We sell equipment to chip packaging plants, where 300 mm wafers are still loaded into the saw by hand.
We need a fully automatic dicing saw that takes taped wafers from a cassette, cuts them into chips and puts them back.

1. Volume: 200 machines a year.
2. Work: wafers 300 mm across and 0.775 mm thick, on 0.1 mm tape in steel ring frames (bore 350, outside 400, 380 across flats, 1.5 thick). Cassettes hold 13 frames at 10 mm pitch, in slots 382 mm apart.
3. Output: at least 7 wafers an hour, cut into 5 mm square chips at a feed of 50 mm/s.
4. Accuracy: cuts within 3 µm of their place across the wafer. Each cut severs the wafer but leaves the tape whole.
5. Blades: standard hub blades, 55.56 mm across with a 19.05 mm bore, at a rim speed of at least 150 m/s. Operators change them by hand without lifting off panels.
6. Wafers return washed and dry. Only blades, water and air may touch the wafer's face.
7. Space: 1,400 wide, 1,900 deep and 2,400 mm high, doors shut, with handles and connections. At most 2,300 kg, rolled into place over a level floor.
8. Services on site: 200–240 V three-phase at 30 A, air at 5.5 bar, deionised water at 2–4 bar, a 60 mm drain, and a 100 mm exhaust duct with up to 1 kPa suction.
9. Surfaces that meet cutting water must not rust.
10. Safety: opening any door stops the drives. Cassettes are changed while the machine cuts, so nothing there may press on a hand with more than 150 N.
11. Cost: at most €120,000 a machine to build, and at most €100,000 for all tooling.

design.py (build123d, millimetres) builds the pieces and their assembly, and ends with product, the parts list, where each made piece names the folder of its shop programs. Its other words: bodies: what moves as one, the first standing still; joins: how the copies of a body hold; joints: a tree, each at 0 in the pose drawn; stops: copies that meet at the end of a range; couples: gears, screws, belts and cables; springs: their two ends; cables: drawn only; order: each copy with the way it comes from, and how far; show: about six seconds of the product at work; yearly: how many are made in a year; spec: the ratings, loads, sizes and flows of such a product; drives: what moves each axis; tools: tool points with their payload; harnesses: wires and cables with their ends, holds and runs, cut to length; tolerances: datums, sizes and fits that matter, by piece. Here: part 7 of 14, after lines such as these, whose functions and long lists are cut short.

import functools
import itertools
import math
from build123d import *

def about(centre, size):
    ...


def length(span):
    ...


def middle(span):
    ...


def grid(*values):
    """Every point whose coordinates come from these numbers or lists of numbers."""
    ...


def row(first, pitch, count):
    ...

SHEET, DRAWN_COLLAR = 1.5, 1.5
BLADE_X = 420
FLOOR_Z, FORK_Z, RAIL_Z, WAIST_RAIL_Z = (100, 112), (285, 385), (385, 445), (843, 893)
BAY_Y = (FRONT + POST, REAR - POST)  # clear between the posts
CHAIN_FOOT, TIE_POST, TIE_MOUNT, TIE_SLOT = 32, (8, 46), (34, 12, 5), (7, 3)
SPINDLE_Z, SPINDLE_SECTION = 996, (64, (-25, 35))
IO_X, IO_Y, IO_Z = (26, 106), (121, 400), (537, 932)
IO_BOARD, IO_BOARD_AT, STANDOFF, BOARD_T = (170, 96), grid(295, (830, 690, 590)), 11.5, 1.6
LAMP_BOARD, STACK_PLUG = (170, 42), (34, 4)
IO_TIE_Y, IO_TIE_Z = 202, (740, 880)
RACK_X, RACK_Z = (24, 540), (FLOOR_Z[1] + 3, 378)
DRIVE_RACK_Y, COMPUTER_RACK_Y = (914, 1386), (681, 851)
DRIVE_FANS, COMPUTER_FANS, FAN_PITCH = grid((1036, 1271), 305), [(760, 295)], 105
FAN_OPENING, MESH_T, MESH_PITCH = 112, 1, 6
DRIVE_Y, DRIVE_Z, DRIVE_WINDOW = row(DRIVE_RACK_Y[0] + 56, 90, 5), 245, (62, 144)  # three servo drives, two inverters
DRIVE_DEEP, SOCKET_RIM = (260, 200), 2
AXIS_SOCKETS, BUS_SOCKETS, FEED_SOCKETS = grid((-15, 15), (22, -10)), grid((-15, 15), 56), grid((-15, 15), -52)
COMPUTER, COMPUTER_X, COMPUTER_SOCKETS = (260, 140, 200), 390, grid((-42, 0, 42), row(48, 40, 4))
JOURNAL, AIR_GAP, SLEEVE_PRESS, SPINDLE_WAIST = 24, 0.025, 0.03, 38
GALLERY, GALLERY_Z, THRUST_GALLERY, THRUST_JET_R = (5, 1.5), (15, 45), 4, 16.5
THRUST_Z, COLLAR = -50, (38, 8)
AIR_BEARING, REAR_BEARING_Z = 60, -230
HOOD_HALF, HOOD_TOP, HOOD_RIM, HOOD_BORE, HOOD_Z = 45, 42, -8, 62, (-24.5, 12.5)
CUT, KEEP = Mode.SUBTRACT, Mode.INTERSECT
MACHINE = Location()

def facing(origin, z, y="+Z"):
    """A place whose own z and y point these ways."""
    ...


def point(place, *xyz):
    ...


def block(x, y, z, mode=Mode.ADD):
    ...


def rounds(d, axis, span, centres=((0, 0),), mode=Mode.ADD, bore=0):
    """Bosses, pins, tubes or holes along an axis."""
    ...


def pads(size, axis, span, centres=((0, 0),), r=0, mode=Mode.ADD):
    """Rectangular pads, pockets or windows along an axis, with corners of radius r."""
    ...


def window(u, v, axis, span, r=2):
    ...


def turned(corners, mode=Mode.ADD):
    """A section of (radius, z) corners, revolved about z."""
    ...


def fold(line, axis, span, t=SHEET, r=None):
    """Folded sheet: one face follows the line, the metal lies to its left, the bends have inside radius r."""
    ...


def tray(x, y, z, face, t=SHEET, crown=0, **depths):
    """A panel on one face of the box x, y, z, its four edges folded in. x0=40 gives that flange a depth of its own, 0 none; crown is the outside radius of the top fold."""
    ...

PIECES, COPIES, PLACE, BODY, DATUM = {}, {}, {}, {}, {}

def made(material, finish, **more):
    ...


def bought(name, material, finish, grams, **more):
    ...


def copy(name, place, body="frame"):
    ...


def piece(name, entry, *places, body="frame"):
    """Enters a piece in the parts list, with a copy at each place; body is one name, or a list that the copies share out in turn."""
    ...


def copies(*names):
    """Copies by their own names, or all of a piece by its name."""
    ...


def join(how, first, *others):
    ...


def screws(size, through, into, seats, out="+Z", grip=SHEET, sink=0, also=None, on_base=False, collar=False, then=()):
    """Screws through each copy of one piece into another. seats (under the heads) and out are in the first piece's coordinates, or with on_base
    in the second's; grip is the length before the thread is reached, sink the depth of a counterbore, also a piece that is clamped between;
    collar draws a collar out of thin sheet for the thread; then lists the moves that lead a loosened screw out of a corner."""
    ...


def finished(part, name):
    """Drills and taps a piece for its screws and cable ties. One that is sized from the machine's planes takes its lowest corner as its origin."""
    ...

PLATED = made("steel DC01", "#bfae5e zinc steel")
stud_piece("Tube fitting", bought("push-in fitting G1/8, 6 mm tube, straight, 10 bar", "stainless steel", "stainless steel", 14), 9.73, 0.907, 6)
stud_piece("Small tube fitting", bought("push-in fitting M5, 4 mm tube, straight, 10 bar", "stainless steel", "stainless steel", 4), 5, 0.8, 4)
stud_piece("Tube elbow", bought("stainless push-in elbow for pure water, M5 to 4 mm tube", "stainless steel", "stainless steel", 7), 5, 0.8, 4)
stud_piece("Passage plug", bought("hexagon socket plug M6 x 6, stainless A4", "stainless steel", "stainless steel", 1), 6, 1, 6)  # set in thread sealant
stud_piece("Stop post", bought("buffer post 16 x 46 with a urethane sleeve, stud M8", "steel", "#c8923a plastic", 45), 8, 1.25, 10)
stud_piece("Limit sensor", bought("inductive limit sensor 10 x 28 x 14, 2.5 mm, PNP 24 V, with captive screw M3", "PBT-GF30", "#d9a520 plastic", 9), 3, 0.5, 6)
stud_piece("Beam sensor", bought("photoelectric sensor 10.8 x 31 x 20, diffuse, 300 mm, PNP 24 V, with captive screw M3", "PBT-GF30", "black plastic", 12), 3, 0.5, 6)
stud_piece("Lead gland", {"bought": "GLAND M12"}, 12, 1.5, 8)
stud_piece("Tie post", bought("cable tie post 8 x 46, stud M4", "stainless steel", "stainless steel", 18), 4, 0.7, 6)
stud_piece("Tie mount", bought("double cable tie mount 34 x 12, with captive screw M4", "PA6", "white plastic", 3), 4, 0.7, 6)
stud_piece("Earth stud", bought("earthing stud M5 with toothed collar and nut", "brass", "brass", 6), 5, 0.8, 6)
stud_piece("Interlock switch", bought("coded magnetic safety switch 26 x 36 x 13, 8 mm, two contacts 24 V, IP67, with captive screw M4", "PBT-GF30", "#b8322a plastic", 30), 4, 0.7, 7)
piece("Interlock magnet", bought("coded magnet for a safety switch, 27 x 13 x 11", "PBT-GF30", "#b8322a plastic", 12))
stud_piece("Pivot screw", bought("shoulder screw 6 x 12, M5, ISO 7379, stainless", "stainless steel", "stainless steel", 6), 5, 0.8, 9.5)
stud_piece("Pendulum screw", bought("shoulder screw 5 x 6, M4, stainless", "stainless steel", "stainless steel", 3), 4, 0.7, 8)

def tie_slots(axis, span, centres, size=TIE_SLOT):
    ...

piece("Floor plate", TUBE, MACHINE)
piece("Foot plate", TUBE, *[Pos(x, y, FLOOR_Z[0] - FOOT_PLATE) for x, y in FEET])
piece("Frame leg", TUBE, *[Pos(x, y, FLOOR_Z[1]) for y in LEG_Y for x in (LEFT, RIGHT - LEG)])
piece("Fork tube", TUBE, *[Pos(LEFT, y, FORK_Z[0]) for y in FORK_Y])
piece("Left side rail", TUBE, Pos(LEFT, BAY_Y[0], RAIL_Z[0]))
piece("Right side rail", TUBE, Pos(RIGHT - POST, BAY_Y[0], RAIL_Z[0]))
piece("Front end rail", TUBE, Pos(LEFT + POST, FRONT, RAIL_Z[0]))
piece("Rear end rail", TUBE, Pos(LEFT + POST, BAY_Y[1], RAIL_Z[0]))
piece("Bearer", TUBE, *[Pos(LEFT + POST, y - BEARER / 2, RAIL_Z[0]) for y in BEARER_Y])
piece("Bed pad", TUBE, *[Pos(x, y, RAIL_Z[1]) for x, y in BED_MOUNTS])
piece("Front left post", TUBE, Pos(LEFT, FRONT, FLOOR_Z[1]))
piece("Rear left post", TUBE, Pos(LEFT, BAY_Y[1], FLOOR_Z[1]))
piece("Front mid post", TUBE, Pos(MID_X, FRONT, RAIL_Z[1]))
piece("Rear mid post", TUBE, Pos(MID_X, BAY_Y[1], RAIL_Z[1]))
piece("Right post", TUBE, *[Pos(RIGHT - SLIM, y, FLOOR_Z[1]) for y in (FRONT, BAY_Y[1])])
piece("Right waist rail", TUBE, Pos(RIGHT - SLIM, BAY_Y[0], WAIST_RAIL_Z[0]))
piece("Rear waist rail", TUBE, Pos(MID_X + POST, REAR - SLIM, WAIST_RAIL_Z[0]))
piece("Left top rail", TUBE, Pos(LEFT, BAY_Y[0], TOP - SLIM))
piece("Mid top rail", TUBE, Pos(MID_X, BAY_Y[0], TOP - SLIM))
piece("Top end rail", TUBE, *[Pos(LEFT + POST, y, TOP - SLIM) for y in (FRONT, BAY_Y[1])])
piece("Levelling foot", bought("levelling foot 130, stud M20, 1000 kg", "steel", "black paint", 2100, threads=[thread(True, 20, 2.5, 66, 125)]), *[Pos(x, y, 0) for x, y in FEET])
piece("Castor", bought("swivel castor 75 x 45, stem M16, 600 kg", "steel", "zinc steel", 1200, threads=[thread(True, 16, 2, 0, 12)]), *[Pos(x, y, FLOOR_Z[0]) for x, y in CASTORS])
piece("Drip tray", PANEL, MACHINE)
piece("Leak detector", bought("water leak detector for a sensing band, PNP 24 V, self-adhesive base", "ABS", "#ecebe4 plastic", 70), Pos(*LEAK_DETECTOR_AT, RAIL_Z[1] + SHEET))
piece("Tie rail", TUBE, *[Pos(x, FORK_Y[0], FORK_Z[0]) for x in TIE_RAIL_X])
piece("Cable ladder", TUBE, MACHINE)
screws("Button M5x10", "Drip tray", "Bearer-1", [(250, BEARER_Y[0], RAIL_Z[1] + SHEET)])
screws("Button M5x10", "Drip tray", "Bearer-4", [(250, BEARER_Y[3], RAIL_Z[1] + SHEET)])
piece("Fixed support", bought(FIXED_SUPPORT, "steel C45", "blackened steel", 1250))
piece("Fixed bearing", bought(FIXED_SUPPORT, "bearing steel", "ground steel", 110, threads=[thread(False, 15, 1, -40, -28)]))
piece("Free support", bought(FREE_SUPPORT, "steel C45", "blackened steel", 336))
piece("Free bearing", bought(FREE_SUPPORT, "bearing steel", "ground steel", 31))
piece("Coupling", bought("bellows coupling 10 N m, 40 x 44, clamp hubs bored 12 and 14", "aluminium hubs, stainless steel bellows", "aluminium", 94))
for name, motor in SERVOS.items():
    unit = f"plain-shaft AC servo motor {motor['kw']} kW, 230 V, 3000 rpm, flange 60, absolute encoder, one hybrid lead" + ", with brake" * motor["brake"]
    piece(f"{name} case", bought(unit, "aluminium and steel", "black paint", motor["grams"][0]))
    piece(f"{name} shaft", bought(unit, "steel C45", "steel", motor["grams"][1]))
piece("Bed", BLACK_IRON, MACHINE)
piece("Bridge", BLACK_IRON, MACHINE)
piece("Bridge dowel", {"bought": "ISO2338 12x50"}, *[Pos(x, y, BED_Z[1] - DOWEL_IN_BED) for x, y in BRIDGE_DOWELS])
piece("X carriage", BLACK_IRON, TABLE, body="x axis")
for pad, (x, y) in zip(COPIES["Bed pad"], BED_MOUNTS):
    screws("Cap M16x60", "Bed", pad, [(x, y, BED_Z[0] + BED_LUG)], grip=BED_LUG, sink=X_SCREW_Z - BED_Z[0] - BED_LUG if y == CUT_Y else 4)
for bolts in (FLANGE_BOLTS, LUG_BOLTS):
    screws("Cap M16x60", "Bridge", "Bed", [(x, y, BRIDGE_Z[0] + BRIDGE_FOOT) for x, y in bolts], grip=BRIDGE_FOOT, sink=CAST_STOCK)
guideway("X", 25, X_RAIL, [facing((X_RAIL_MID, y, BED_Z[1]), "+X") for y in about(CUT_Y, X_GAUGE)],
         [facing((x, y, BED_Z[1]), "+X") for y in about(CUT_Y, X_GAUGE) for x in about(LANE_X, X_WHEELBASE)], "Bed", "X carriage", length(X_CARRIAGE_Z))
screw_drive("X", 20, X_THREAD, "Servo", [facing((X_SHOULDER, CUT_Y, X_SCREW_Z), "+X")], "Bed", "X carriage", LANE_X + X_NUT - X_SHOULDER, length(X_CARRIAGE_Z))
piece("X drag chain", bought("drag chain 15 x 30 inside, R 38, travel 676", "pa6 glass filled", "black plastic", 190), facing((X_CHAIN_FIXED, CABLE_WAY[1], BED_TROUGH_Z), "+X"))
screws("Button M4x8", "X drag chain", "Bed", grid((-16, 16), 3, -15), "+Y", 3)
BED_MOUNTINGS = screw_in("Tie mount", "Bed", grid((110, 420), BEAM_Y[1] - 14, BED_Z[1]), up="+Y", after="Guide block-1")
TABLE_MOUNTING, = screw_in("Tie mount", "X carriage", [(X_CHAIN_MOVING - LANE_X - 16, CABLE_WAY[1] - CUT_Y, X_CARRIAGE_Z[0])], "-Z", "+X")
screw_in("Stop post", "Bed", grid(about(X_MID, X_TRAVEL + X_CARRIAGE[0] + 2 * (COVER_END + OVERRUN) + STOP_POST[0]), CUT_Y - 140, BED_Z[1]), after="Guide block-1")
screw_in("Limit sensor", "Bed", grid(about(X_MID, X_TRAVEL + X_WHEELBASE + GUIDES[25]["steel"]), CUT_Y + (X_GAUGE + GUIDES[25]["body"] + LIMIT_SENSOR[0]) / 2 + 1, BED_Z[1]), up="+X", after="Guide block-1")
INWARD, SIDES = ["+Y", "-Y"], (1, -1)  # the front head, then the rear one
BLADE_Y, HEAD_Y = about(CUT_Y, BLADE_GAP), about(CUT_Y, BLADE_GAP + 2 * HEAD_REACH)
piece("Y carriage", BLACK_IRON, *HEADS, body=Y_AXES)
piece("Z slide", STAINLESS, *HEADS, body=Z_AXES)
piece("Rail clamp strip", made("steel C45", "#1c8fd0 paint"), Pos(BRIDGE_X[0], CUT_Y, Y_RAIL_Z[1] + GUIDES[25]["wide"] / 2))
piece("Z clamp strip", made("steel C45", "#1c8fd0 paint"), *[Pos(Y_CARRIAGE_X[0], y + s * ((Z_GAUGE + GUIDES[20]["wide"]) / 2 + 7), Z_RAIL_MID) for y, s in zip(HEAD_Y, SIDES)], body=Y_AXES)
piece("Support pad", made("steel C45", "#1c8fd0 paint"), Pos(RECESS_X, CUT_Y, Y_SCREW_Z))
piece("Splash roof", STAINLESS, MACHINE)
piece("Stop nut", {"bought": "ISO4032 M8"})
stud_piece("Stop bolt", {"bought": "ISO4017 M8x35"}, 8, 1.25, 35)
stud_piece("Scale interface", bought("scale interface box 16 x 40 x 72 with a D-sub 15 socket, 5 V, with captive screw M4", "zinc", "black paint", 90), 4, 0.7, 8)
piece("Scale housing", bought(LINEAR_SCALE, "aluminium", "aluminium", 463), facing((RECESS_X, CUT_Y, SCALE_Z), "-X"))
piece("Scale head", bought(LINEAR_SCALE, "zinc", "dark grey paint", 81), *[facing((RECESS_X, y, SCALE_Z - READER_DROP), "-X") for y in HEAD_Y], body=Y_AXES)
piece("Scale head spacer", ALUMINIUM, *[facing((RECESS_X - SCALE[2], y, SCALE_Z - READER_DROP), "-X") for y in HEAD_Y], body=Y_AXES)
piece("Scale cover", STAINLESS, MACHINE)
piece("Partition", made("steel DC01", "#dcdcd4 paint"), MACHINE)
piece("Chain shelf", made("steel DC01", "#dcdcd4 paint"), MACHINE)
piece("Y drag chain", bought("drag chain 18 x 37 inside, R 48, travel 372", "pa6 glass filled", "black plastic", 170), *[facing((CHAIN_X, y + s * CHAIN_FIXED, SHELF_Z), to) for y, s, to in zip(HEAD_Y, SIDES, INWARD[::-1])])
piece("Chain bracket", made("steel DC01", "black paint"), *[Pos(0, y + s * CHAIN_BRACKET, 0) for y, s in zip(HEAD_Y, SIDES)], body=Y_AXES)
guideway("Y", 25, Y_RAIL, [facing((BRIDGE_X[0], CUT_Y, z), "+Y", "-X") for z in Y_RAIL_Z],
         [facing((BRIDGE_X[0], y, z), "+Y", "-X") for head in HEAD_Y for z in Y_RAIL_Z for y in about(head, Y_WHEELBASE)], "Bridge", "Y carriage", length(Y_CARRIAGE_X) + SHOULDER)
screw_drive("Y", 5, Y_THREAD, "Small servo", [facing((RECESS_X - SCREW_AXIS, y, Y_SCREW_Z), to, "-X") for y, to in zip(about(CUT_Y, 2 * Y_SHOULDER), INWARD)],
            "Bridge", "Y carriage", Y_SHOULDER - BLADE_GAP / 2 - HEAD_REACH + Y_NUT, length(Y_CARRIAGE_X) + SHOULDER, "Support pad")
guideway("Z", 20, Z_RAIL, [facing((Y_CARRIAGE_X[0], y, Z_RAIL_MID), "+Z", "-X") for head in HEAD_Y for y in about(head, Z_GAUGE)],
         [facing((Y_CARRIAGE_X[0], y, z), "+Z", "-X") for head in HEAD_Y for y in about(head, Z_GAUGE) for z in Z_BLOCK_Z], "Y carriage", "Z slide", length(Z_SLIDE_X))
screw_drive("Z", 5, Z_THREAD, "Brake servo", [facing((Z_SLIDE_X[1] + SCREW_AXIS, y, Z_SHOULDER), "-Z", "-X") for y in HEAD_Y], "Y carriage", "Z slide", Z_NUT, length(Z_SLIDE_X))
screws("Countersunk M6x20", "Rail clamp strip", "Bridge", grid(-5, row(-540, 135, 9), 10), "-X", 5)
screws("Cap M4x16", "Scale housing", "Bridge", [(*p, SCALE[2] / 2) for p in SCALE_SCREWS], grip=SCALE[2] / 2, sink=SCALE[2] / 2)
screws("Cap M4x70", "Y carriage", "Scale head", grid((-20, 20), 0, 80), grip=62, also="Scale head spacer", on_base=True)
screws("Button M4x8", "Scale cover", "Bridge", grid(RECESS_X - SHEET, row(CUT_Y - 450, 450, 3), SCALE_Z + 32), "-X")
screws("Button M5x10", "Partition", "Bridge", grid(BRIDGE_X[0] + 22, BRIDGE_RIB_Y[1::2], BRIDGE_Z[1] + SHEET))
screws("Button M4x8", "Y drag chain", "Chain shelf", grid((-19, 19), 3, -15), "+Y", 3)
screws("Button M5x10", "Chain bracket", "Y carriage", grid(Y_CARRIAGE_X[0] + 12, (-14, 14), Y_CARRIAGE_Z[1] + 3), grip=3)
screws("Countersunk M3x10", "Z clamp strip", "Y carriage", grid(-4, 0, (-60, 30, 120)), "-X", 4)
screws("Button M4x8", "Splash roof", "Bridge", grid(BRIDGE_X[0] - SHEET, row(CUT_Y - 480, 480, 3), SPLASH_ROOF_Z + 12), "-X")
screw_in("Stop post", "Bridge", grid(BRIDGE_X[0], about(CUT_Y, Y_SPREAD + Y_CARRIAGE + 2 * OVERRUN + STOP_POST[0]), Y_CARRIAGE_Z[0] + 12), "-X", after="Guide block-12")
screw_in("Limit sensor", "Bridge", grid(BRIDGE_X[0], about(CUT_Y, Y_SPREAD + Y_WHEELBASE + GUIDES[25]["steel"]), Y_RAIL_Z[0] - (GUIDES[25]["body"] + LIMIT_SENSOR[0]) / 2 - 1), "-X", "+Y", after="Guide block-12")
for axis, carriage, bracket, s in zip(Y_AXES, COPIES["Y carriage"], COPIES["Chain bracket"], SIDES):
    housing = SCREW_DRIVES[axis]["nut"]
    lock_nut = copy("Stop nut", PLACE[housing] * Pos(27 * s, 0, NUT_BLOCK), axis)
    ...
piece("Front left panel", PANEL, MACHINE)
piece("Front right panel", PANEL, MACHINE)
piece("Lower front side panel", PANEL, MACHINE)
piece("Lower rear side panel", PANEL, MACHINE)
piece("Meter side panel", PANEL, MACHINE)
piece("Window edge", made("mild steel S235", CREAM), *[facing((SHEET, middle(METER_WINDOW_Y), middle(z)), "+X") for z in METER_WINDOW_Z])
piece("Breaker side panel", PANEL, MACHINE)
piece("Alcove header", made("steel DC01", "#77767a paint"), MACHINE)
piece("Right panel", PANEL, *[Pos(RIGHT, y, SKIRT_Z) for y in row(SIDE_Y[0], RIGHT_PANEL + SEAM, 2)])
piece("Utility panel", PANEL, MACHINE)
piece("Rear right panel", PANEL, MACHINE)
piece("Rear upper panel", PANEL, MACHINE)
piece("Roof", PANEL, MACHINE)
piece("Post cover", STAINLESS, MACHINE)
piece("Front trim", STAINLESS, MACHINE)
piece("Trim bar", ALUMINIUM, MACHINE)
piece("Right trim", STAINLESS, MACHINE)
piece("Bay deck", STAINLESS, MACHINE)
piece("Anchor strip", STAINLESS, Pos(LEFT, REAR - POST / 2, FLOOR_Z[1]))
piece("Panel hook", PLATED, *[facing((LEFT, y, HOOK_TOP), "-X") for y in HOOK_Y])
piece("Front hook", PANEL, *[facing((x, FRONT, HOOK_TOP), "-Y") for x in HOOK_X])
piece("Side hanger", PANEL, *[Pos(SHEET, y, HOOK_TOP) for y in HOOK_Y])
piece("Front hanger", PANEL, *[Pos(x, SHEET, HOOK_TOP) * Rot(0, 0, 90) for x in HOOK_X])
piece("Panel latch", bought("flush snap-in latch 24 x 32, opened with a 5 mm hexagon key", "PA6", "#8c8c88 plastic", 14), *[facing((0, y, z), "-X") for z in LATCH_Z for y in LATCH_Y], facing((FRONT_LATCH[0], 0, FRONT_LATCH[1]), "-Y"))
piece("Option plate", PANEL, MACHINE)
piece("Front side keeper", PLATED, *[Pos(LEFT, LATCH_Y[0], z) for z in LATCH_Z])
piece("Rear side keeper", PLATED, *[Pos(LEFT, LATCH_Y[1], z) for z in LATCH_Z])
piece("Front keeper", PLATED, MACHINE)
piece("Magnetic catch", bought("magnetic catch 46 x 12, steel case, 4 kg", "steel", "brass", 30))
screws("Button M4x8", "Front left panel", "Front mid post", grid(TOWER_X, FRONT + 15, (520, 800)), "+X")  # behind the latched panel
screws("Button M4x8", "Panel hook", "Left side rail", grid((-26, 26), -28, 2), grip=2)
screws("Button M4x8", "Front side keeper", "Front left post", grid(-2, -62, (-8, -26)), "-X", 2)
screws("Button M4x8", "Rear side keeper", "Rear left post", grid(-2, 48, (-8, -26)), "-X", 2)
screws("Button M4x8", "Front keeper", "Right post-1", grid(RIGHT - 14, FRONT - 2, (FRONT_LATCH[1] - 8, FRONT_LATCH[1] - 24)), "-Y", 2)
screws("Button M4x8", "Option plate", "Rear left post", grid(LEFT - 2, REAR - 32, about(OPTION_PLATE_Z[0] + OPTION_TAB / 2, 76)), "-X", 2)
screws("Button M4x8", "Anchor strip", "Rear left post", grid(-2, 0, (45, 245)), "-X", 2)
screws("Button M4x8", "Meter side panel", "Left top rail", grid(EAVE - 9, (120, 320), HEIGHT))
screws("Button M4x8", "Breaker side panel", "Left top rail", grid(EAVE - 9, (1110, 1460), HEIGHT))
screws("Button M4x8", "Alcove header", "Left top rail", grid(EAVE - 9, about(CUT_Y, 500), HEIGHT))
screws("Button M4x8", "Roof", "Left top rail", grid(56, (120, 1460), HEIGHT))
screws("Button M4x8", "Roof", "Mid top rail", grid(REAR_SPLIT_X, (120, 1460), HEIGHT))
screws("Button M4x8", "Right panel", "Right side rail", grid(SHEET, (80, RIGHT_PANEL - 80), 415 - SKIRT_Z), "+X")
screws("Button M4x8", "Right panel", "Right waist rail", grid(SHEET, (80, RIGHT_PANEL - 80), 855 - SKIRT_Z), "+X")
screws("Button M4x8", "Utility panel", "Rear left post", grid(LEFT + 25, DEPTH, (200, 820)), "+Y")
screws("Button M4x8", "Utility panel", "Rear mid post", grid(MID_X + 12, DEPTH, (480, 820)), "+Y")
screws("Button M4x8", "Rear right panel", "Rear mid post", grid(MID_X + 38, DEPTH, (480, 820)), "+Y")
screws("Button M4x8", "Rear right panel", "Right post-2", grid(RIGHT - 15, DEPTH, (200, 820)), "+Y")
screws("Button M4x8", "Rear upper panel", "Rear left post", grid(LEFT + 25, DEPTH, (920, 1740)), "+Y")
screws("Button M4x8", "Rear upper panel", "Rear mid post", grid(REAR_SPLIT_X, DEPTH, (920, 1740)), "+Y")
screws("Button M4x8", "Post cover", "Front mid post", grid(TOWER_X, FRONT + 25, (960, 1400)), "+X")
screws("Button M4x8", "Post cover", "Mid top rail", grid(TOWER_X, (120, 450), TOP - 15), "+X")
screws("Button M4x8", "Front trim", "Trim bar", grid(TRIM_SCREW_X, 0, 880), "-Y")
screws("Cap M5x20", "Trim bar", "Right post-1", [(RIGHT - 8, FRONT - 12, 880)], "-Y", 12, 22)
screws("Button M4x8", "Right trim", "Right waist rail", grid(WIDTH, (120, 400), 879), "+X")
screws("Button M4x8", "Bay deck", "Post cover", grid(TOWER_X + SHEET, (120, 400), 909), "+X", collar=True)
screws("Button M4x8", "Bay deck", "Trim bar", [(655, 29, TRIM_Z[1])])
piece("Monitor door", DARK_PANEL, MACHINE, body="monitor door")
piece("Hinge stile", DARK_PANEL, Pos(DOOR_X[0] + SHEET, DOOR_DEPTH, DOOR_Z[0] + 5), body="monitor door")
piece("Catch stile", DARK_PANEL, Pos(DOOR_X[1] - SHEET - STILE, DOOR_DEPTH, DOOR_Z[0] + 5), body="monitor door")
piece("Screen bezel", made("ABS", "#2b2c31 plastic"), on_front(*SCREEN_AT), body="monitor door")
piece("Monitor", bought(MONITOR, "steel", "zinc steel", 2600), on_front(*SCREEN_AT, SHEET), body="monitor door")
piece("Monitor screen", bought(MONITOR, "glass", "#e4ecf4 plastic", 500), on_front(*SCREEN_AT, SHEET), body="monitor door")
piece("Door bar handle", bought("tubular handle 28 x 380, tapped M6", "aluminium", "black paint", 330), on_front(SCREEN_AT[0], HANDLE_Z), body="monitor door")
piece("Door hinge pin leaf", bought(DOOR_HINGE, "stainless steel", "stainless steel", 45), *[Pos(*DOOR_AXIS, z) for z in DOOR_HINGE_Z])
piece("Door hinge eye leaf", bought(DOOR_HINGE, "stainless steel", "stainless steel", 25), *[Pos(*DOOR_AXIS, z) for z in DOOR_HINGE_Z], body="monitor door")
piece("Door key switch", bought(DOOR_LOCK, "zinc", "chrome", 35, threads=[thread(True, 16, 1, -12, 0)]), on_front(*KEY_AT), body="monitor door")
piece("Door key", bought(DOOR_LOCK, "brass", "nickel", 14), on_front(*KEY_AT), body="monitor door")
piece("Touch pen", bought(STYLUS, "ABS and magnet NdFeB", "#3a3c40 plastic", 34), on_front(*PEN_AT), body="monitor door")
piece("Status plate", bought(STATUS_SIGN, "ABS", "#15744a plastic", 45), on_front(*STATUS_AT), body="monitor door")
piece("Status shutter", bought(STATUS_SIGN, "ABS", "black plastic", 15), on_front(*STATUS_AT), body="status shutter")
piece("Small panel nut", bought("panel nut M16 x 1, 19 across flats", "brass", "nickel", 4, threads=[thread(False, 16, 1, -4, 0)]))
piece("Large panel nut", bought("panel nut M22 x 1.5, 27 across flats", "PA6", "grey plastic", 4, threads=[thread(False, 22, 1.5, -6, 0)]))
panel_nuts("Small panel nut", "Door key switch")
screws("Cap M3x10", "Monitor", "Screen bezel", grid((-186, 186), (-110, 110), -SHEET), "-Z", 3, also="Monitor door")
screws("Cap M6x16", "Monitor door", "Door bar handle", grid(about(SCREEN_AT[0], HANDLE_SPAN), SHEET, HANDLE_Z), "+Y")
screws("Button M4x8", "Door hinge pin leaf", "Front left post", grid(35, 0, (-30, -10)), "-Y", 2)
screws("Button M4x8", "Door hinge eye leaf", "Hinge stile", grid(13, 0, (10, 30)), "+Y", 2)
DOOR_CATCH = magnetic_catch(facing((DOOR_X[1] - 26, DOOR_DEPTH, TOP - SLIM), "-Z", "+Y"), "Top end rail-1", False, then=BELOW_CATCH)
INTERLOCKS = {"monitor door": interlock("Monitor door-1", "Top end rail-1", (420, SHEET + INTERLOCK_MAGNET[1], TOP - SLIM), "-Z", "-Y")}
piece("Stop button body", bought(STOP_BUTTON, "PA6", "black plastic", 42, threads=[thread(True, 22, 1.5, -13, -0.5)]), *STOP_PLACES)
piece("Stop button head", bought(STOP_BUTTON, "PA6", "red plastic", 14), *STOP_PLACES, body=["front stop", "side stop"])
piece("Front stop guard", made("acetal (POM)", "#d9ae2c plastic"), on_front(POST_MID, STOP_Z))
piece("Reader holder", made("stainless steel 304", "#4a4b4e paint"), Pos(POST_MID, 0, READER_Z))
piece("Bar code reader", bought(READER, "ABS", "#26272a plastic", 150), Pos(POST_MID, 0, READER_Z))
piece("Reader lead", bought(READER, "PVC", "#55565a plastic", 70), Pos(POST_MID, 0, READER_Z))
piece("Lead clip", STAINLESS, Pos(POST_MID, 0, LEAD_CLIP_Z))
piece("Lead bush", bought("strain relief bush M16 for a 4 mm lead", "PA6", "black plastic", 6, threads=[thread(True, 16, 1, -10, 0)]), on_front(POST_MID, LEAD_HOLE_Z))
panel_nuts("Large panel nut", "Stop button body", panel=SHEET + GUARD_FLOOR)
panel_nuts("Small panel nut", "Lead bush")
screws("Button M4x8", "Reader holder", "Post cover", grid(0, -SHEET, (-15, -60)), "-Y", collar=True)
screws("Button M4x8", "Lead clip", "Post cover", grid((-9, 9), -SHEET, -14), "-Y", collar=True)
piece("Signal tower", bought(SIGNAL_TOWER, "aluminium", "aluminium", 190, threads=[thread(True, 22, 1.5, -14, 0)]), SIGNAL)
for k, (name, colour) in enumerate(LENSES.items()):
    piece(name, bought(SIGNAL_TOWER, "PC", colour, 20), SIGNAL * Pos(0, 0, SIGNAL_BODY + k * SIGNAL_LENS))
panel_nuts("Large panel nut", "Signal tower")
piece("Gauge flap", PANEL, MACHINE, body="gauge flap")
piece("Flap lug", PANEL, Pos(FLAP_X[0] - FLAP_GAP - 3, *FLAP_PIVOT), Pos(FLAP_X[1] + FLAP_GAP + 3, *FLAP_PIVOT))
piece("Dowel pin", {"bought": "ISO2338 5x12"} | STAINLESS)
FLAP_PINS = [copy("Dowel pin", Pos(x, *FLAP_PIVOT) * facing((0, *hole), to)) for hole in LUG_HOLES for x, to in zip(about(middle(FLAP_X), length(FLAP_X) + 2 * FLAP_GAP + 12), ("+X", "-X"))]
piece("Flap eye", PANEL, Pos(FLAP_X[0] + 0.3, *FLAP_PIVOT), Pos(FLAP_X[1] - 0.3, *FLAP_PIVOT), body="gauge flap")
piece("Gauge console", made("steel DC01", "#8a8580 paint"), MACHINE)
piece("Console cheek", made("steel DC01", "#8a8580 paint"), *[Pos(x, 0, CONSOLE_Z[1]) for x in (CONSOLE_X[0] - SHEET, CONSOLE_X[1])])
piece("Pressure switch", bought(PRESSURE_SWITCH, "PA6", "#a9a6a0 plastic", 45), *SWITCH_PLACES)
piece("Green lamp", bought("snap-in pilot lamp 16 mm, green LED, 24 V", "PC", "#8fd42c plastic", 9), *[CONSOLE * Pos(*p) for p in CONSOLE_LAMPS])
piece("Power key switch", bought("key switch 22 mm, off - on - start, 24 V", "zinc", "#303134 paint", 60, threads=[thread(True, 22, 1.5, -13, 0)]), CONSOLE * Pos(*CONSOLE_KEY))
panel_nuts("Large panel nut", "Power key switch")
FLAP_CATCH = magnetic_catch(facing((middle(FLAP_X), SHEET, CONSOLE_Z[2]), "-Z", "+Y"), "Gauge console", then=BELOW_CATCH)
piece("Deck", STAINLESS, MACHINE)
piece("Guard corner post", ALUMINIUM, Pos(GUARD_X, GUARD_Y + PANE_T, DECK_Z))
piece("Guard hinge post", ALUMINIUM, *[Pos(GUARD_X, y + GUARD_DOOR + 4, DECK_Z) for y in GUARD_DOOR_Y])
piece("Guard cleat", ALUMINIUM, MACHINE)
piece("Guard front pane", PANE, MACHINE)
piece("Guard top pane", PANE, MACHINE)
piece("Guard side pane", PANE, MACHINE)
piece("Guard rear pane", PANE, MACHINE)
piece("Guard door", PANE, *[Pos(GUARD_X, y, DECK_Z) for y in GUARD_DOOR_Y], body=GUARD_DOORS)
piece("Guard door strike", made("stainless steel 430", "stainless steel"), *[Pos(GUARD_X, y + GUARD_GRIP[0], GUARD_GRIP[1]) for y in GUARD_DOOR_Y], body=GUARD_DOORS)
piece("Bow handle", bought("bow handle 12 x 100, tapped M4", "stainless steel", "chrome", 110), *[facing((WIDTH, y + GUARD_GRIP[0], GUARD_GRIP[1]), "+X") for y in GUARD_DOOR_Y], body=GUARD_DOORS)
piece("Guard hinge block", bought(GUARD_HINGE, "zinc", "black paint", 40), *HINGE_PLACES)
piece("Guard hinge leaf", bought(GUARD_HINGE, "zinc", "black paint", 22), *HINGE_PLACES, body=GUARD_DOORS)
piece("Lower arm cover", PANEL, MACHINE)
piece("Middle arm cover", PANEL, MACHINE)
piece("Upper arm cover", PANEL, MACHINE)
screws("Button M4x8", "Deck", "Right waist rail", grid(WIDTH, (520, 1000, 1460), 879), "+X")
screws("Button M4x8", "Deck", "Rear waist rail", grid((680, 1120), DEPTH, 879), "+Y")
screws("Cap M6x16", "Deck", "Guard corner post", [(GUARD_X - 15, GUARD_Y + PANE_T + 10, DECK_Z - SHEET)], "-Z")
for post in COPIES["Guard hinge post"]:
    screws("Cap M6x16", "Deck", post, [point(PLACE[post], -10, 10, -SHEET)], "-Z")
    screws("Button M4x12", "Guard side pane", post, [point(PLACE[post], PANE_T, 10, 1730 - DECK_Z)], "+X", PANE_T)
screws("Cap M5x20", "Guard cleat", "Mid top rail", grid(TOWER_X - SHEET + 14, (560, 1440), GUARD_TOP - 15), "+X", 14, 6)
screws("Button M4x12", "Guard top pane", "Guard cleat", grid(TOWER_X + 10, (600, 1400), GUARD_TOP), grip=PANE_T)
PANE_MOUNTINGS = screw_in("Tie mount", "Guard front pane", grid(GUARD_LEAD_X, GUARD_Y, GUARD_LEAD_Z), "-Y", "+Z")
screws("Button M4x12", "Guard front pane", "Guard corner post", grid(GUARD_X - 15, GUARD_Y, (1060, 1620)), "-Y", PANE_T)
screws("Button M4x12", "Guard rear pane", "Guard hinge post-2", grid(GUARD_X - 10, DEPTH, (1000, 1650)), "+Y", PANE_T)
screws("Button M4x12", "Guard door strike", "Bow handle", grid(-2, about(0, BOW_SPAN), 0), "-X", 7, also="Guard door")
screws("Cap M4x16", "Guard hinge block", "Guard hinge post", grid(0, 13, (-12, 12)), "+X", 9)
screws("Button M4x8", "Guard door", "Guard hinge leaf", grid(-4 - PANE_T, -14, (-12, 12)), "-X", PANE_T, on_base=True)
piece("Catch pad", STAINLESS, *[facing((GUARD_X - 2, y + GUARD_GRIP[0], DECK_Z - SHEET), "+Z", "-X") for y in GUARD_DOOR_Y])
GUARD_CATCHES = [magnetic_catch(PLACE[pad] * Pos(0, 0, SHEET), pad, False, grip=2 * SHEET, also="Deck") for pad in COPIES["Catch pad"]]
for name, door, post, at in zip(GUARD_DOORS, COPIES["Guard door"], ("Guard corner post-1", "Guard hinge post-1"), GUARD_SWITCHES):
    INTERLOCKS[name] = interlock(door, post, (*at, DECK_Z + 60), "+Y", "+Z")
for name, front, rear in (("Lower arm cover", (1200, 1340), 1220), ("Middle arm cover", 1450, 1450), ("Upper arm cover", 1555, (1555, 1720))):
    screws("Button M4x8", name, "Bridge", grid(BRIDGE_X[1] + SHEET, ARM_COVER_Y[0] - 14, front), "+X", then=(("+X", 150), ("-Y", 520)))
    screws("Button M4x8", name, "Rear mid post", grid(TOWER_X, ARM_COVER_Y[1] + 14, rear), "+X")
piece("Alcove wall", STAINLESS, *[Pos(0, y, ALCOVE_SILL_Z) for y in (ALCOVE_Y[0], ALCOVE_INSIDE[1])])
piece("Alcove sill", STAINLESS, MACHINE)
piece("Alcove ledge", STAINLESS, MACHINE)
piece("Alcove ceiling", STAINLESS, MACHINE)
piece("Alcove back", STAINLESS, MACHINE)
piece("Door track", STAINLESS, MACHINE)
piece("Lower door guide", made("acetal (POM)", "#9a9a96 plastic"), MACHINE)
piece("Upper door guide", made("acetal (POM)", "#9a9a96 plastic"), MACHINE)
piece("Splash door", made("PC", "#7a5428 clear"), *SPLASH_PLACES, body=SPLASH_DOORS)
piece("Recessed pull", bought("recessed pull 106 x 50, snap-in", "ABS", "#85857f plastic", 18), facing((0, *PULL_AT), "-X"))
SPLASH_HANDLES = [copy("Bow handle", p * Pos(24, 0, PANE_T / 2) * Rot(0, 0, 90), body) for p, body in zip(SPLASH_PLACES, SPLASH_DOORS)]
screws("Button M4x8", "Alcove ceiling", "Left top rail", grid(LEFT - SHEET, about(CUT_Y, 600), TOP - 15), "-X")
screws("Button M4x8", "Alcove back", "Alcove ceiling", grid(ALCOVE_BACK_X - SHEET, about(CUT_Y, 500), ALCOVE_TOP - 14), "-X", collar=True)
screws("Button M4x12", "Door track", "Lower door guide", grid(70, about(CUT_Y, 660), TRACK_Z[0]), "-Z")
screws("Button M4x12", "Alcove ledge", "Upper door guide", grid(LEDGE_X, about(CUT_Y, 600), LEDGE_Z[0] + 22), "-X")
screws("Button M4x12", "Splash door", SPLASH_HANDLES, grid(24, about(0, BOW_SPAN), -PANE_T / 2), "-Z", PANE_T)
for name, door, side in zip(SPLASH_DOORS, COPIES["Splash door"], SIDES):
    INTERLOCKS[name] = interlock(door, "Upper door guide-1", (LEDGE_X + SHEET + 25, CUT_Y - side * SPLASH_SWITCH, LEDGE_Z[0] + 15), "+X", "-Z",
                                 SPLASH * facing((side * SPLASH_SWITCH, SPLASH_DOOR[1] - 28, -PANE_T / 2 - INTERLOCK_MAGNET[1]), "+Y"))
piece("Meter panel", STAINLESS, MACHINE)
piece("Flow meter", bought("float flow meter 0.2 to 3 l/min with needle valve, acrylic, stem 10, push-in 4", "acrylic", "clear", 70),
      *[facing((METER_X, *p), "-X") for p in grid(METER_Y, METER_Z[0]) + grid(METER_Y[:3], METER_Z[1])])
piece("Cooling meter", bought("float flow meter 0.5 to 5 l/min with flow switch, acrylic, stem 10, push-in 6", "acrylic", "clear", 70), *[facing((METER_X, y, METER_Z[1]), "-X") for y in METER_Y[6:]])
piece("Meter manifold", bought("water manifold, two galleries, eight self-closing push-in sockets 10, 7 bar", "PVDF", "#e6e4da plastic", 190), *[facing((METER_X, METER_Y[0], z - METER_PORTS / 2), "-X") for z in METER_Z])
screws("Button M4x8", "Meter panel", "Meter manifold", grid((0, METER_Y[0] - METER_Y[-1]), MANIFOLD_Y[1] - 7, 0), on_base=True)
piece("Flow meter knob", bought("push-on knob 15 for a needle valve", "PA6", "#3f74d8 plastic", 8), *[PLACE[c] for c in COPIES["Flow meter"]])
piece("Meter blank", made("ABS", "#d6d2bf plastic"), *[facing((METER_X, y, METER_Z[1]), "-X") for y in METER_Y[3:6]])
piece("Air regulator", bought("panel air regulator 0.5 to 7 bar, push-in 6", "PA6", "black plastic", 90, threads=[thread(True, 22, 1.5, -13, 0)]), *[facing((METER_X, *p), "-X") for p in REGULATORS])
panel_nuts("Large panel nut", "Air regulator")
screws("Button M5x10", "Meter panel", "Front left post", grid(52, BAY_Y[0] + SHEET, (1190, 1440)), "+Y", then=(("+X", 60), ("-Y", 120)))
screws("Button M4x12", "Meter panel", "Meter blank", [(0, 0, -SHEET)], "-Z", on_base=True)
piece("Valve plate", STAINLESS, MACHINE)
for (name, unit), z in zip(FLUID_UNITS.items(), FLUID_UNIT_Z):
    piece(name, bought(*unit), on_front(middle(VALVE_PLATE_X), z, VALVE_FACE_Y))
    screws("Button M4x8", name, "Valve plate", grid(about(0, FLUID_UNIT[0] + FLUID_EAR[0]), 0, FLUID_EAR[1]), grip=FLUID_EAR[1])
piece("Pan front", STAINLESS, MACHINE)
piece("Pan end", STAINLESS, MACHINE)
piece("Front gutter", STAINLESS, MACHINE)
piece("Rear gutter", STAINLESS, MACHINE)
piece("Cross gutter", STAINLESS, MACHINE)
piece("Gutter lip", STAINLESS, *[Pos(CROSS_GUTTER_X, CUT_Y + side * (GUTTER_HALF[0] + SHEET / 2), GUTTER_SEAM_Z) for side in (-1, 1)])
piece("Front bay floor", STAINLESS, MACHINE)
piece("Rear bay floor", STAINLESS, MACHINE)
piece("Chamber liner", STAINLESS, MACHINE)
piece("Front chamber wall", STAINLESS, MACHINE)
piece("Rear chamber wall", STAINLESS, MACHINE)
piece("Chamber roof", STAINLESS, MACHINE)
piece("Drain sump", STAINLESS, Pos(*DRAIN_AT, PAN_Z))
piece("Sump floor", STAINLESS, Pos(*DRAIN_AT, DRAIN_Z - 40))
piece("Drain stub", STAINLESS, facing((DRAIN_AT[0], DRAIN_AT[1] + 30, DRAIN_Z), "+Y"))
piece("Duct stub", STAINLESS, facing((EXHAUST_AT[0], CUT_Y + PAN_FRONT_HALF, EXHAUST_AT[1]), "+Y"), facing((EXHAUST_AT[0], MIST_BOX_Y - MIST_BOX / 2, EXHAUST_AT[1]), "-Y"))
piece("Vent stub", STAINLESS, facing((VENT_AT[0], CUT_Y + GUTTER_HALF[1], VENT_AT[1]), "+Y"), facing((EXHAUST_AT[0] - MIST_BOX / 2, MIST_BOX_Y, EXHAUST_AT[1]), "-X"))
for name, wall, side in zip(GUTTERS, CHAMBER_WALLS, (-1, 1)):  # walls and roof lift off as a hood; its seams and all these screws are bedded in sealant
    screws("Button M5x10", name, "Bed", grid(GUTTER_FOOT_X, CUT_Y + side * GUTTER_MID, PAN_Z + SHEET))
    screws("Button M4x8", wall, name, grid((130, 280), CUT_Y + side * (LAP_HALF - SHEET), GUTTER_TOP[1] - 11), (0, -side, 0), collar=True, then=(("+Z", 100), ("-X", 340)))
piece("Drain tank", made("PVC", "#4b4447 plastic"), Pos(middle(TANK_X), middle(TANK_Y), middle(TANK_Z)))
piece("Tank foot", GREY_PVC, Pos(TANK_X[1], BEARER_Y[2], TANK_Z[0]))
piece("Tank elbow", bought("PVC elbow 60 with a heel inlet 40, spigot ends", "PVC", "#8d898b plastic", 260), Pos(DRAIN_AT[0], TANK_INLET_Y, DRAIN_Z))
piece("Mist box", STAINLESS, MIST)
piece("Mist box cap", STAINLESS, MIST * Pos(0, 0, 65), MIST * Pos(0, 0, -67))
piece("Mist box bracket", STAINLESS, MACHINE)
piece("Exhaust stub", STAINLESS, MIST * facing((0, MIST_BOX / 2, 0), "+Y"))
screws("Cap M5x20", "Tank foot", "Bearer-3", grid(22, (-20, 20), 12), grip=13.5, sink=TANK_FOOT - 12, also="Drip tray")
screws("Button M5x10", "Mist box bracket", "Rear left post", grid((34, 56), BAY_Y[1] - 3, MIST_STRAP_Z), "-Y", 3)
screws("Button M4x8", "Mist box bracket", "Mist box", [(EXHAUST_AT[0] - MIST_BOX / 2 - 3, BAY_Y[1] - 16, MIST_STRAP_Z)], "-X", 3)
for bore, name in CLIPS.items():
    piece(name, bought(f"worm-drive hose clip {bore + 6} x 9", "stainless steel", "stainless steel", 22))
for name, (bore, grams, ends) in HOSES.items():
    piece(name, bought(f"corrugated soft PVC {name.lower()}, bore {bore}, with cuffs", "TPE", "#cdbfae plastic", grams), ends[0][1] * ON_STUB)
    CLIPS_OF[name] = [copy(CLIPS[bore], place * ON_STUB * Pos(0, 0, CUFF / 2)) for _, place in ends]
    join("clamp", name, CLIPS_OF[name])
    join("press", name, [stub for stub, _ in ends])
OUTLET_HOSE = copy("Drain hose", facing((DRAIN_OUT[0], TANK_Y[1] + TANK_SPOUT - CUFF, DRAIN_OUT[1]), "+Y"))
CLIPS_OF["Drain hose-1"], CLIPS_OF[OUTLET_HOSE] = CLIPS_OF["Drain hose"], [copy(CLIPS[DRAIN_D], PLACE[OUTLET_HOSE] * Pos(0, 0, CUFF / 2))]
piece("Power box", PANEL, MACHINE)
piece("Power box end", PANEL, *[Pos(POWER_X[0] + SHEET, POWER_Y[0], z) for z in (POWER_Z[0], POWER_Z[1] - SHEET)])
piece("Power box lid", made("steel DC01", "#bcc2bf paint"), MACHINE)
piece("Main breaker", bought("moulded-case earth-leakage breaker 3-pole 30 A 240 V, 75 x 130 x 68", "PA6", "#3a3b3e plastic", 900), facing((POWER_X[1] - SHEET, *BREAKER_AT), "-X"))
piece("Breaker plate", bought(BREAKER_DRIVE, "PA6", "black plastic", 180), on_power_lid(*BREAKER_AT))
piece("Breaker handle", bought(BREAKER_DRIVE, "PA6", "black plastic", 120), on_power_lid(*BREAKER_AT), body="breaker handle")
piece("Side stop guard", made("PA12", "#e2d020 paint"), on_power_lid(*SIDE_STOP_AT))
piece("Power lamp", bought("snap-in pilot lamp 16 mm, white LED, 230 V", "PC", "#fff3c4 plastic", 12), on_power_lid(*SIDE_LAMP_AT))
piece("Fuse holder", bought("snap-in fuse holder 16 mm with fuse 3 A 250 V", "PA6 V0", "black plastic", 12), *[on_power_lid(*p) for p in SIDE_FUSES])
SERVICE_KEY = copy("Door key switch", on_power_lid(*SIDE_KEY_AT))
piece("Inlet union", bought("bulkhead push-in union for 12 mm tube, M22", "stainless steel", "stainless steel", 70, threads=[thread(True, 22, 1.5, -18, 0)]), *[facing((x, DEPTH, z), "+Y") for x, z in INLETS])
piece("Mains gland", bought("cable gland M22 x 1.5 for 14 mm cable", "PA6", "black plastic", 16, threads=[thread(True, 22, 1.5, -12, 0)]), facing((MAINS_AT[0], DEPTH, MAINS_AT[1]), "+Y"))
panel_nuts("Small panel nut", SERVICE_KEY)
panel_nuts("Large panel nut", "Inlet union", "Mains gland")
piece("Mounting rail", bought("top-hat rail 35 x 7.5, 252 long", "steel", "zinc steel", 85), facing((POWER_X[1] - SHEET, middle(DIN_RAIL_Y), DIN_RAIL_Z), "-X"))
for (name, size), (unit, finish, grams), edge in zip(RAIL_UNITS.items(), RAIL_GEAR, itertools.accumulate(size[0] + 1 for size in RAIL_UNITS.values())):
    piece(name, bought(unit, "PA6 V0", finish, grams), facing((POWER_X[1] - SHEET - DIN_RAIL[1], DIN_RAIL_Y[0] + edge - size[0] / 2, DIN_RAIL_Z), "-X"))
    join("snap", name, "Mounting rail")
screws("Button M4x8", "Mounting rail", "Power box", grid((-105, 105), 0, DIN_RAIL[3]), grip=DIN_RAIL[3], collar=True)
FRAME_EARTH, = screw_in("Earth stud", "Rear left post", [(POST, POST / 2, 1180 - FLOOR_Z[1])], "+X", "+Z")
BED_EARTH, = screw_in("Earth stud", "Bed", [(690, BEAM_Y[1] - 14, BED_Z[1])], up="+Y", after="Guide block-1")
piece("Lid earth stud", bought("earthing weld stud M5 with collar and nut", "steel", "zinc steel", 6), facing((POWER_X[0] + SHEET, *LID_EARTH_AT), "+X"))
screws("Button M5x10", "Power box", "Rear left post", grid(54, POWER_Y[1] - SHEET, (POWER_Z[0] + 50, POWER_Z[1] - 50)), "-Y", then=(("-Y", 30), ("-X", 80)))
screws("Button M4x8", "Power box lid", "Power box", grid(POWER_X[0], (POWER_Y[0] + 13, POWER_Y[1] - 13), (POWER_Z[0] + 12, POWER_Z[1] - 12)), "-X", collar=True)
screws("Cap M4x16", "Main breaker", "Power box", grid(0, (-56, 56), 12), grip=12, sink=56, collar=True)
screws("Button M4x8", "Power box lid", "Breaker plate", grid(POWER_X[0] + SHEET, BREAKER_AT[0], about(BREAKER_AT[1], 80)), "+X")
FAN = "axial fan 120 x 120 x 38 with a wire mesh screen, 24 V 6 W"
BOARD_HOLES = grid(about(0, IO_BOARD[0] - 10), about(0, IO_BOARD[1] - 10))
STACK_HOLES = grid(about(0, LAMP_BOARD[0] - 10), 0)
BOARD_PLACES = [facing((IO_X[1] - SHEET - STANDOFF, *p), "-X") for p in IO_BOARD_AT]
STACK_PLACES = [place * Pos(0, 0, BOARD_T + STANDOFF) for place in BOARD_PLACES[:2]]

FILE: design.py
piece("IO box", PLATED, MACHINE)
piece("IO box bracket", PLATED, MACHINE)
piece("IO board", made("FR4", "green plastic"), *BOARD_PLACES)
piece("Lamp board", made("FR4", "green plastic"), *STACK_PLACES)
piece("Board support", bought(f"snap-in board support {STANDOFF} high, for 4 mm holes", "PA6", "white plastic", 1), *[p * Pos(*hole) for p in BOARD_PLACES for hole in BOARD_HOLES])
piece("Terminal strip", bought("barrier terminal strip 14-way 20 A", "PA6", "#77787a plastic", 120), facing((IO_X[1] - SHEET, 165, 810), "-X"))
piece("Wiring duct", bought("slotted wiring duct 30 x 25, 540 long", "PVC", "#cfd0d6 plastic", 130), Pos(42, BAY_Y[0] + 2, 545))
piece("Drive rack", PLATED, MACHINE)
piece("Drive rack cover", PLATED, MACHINE)
piece("Computer rack", PLATED, MACHINE)
piece("Computer rack cover", PLATED, MACHINE)
piece("Computer rack side", PLATED, MACHINE)
piece("Rack fan", bought(FAN, "PBT-GF30", "#6b6967 plastic", 260), *[facing((RACK_X[0] + SHEET, *p), "+X") for p in DRIVE_FANS + COMPUTER_FANS])
DRIVE_PLACES = [facing((RACK_X[1] - SHEET, y, DRIVE_Z), "-X") for y in DRIVE_Y]
piece("Servo drive", bought("four-axis servo drive 4 x 0.4 kW, 230 V, rear sockets, 80 x 168 x 260", "aluminium", "#d8d8d4 plastic", 3200), *DRIVE_PLACES[:3])
piece("Spindle inverter", bought("high-frequency inverter 1.5 kW, 230 V, 1000 Hz, rear sockets, 80 x 168 x 200", "aluminium", "#3a3b3e plastic", 1800), *DRIVE_PLACES[3:])
piece("Computer", bought("industrial computer with motion, stepper and vision cards, ports fused 2 A, 24 V 120 W, 260 x 140 x 200", "steel", "#3a3b3e paint", 6500), Pos(COMPUTER_X, middle(COMPUTER_RACK_Y), RACK_Z[0] + SHEET))
piece("Mains transformer", bought("three-phase transformer 8 kVA, 200 to 240 V in, 230 V out", "electrical steel and copper", "#4a4d50 paint", 68000), Pos(300, 410, FLOOR_Z[1]))
join("weld", "IO box", "IO box bracket")  # spot welds
join("snap", "Board support", "IO box", "IO board")
BOX_SUPPORTS, STACK_SUPPORTS = copies("Board support"), [copy("Board support", place * Pos(*hole)) for place in STACK_PLACES for hole in STACK_HOLES]
join("snap", STACK_SUPPORTS, COPIES["IO board"][:2], "Lamp board")
screws("Button M5x10", "IO box bracket", "Front left post", grid(42, BAY_Y[0] + 2, (530, 1098)), "+Y", 2)
screws("Button M4x8", "Wiring duct", "Front left post", grid(0, SHEET, (40, 500)), "+Y", 3.5, also="IO box bracket", then=(("+Z", 520), ("-X", 80)))
screws("Button M4x8", "Terminal strip", "IO box", grid(0, (-66, 66), 5), grip=5, collar=True)
screws("Button M4x8", ["Servo drive", "Spindle inverter"], "Drive rack", grid(0, (-90, 90), 4), grip=4, collar=True)
screws("Button M4x8", "Computer", "Computer rack", grid(-137, (-50, 50), 4.5), grip=4.5, collar=True)
screws("Cap M6x16", "Mains transformer", "Floor plate", grid((-80, 80), (-150, 150), 5), grip=5)
for fan, rack in zip(COPIES["Rack fan"], ["Drive rack", "Drive rack", "Computer rack"]):
    screws("Button M4x8", rack, fan, [point(PLACE[fan], v, v, -SHEET) for v in about(0, FAN_PITCH)], "-X")
for rack, y in (("Drive rack", DRIVE_RACK_Y), ("Computer rack", COMPUTER_RACK_Y)):
    screws("Button M4x8", rack + " cover", rack, grid((RACK_X[0] + 12, RACK_X[1] - 12), middle(y), RACK_Z[1]), collar=True)
piece("Rack runner", PLATED, *[Pos(RACK_X[1], y, FLOOR_Z[1]) for y0, y1 in (DRIVE_RACK_Y, COMPUTER_RACK_Y) for y in (y0 + 16, y1 - 16)])
join("weld", "Rack runner", ["Drive rack", "Computer rack"])
join("weld", "Computer rack side", "Computer rack")
screws("Button M5x10", COPIES["Rack runner"][::2], "Floor plate", [(18, 0, 3)], grip=3)


def make_io_box():
    with BuildPart() as box:
        tray(IO_X, IO_Y, IO_Z, "+X", y0=0)
        rounds(4, "X", (IO_X[1] - SHEET, IO_X[1]), [(y + u, z + v) for y, z in IO_BOARD_AT for u, v in BOARD_HOLES], CUT)
        window((140, 190), (640, 710), "X", (IO_X[1] - SHEET, IO_X[1]), 12)  # to the gauge console
        tie_slots("X", (IO_X[1] - SHEET, IO_X[1]), grid(about(IO_TIE_Y, 10), IO_TIE_Z), TIE_SLOT[::-1])
    return finished(box, "IO box")


def make_io_box_bracket():
    with BuildPart() as bracket:
        fold([(28, BAY_Y[0]), (IO_X[1] + 2, BAY_Y[0]), (IO_X[1] + 2, IO_Y[0] + 25)], "Z", (520, 1106), 2)
        window((62, 140), (IO_Z[1], 1120), "Y", (BAY_Y[0], IO_Y[1]), 5)
    return finished(bracket, "IO box bracket")


def bare_board(size, holes):
    with BuildPart() as board:
        pads(size, "Z", (0, BOARD_T), r=2)
        rounds(4, "Z", (0, BOARD_T), holes, CUT)
    return board.part


def make_io_board():
    return bare_board(IO_BOARD, BOARD_HOLES + STACK_HOLES)


def make_lamp_board():
    return bare_board(LAMP_BOARD, STACK_HOLES)


def make_board_support():
    back = -STANDOFF - BOARD_T
    with BuildPart() as support:
        turned([(0, back - 4), (1.4, back - 4), (2.4, back), (1.95, back), (1.95, -STANDOFF), (3.5, -STANDOFF), (3.5, 0), (1.95, 0), (1.95, 1.6), (2.4, 1.6), (1.4, 5.6), (0, 5.6)])
        for z in ((back - 4, -STANDOFF + 2.5), (-2.5, 5.6)):
            block((-0.6, 0.6), (-4, 4), z, CUT)
    return support.part


def make_terminal_strip():
    with BuildPart() as strip:
        pads((36, 144), "Z", (0, 5), r=2)
        pads((36, 120), "Z", (5, 22))
        pads((13, 6.5), "Z", (12, 22), grid((-11.5, 11.5), row(-54.6, 8.4, 14)), mode=CUT)
    return finished(strip, "Terminal strip")


def make_wiring_duct():
    with BuildPart() as duct:
        block((-15, 15), (0, 25), (0, 540))
        block((-13.5, 13.5), (SHEET, 25), (0, 540), CUT)
        pads((18, 6), "X", (-15, 15), grid(19, row(20, 20, 26)), mode=CUT)
    return finished(duct, "Wiring duct")


def rack(y, fans):
    (x0, x1), z0, z1 = RACK_X, RACK_Z[0], RACK_Z[1] - SHEET
    fold([(x0 + 22, z1), (x0, z1), (x0, z0), (x1, z0), (x1, z1), (x1 - 22, z1)], "Y", (y[0] + 3, y[1] - 3))
    rounds(FAN_OPENING, "X", (x0, x0 + SHEET), fans, CUT)


def rack_cover(name, y, sides):
    with BuildPart() as cover:
        fold([(y[1], RACK_Z[0] + 2), (y[1], RACK_Z[1]), (y[0], RACK_Z[1]), (y[0], RACK_Z[0] + 2)][2 - sides:], "X", RACK_X)
    return finished(cover, name)


def make_drive_rack():
    with BuildPart() as chassis:
        rack(DRIVE_RACK_Y, DRIVE_FANS)
        pads((104, 26), "X", about(RACK_X[0], 6), [(middle(DRIVE_RACK_Y), RACK_Z[0] + 26)], 3, CUT)  # hand hold
        pads((120, 16), "X", about(RACK_X[1], 6), grid(row(DRIVE_RACK_Y[0] + 96, 140, 3), RACK_Z[1] - 22), 6, CUT)  # air
        pads(DRIVE_WINDOW, "X", about(RACK_X[1], 6), grid(DRIVE_Y, DRIVE_Z), 4, CUT)
    return finished(chassis, "Drive rack")


def make_drive_rack_cover():
    return rack_cover("Drive rack cover", DRIVE_RACK_Y, 2)


def make_computer_rack():
    with BuildPart() as chassis:
        rack(COMPUTER_RACK_Y, COMPUTER_FANS)
        pads((120, 12), "X", about(RACK_X[1], 6), [(middle(COMPUTER_RACK_Y), RACK_Z[1] - 13)], 5, CUT)
        window(about(middle(COMPUTER_RACK_Y), 130), (RACK_Z[0] + 20, RACK_Z[0] + 200), "X", about(RACK_X[1], 6), 4)
    return finished(chassis, "Computer rack")


def make_computer_rack_cover():
    return rack_cover("Computer rack cover", COMPUTER_RACK_Y, 1)


def make_computer_rack_side():  # the rack is too narrow for a cover with two folded sides
    with BuildPart() as side:
        block(RACK_X, (COMPUTER_RACK_Y[1] - 3, COMPUTER_RACK_Y[1] - 3 + SHEET), (RACK_Z[0], RACK_Z[1] - 2))
    return finished(side, "Computer rack side")


def make_rack_runner():
    with BuildPart() as runner:
        block((40 - length(RACK_X), 30), (-12.5, 12.5), (0, RACK_Z[0] - FLOOR_Z[1]))
    return finished(runner, "Rack runner")


def make_rack_fan():
    count = FAN_OPENING // MESH_PITCH
    lines = row(-(count - 1) * MESH_PITCH / 2, MESH_PITCH, count)
    with BuildPart() as fan:
        pads((120, 120), "Z", (0, 38), r=6)
        rounds(115, "Z", (MESH_T, 4), mode=CUT)
        rounds(115, "Z", (MESH_T, 38), mode=CUT, bore=48)
        pads((116, 5), "Z", (34, 38))
        pads((5, 116), "Z", (34, 38))
        with Locations(*[Rot(0, 0, a) * Pos(39, 0, 17) * Rot(35, 0, 0) for a in row(0, 72, 5)]):
            Box(34, 24, 1.5)
        pads((MESH_PITCH - 1.6,) * 2, "Z", (-1, 2 * MESH_T), [p for p in grid(lines, lines) if math.hypot(*p) < FAN_OPENING / 2 - 2], mode=CUT)
    return finished(fan, "Rack fan")


def drive_unit(name, deep, axes):
    """A drive on a base plate with two ears; its sockets look out through the rack's wall."""
    with BuildPart() as unit:
        pads((80, 192), "Z", (0, 4), r=2)
        pads((80, 168), "Z", (4, deep), r=2)
        pads((4, 120), "Z", (deep - 30, deep), grid(row(-32, 8, 9), -14), mode=CUT)  # heat sink
        for size, sockets in (((24, 11), axes), ((14, 13.5), BUS_SOCKETS), ((14, 14), FEED_SOCKETS)):
            pads(size, "Z", (0, SOCKET_RIM), sockets, mode=CUT)
    return finished(unit, name)


def make_servo_drive():
    return drive_unit("Servo drive", DRIVE_DEEP[0], AXIS_SOCKETS)


def make_spindle_inverter():
    return drive_unit("Spindle inverter", DRIVE_DEEP[1], AXIS_SOCKETS[:1])


def make_computer():
    long, wide, high = COMPUTER
    with BuildPart() as case:
        pads((long + 14, wide), "Z", (0, 4.5), [(-7, 0)], 3)
        pads((long, wide), "Z", (4.5, high), r=3)
        pads((90, 12), "Z", (high - 6, high), grid(60, row(-40, 20, 5)), 1, CUT)
        pads((36, 14), "X", (long / 2 - SOCKET_RIM, long / 2), COMPUTER_SOCKETS, 1, CUT)
    return finished(case, "Computer")


def make_mains_transformer():
    with BuildPart() as transformer:
        pads((190, 40), "Z", (0, 5), grid(0, (-150, 150)), 3)
        for z in ((5, 60), (205, 260)):
            pads((90, 340), "Z", z)
        pads((140, 104), "Z", (60, 205), grid(0, (-115, 0, 115)), 24)
        pads((72, 36), "X", (45, 75), grid((-45, 45), 232), 2)  # terminals, in and out
    return finished(transformer, "Mains transformer")


# ---------------------------------------------------------------- spindles

SPINDLES = ["spindle 1", "spindle 2"]
SPINDLE_PLACES = [facing((BLADE_X, y, SPINDLE_Z), to) for y, to in zip(BLADE_Y, INWARD)]
NOZZLE_PLACES = [Pos(BLADE_X + HOOD_HALF, y, SPINDLE_Z) for y in BLADE_Y]
VISORS = ["visor 1", "visor 2"]
FRONT_BEARING_Z = THRUST_Z - COLLAR[1] - 2 * AIR_GAP - AIR_BEARING
AIR_FEED_Z = [z + GALLERY_Z[1] for z in (REAR_BEARING_Z, FRONT_BEARING_Z)]
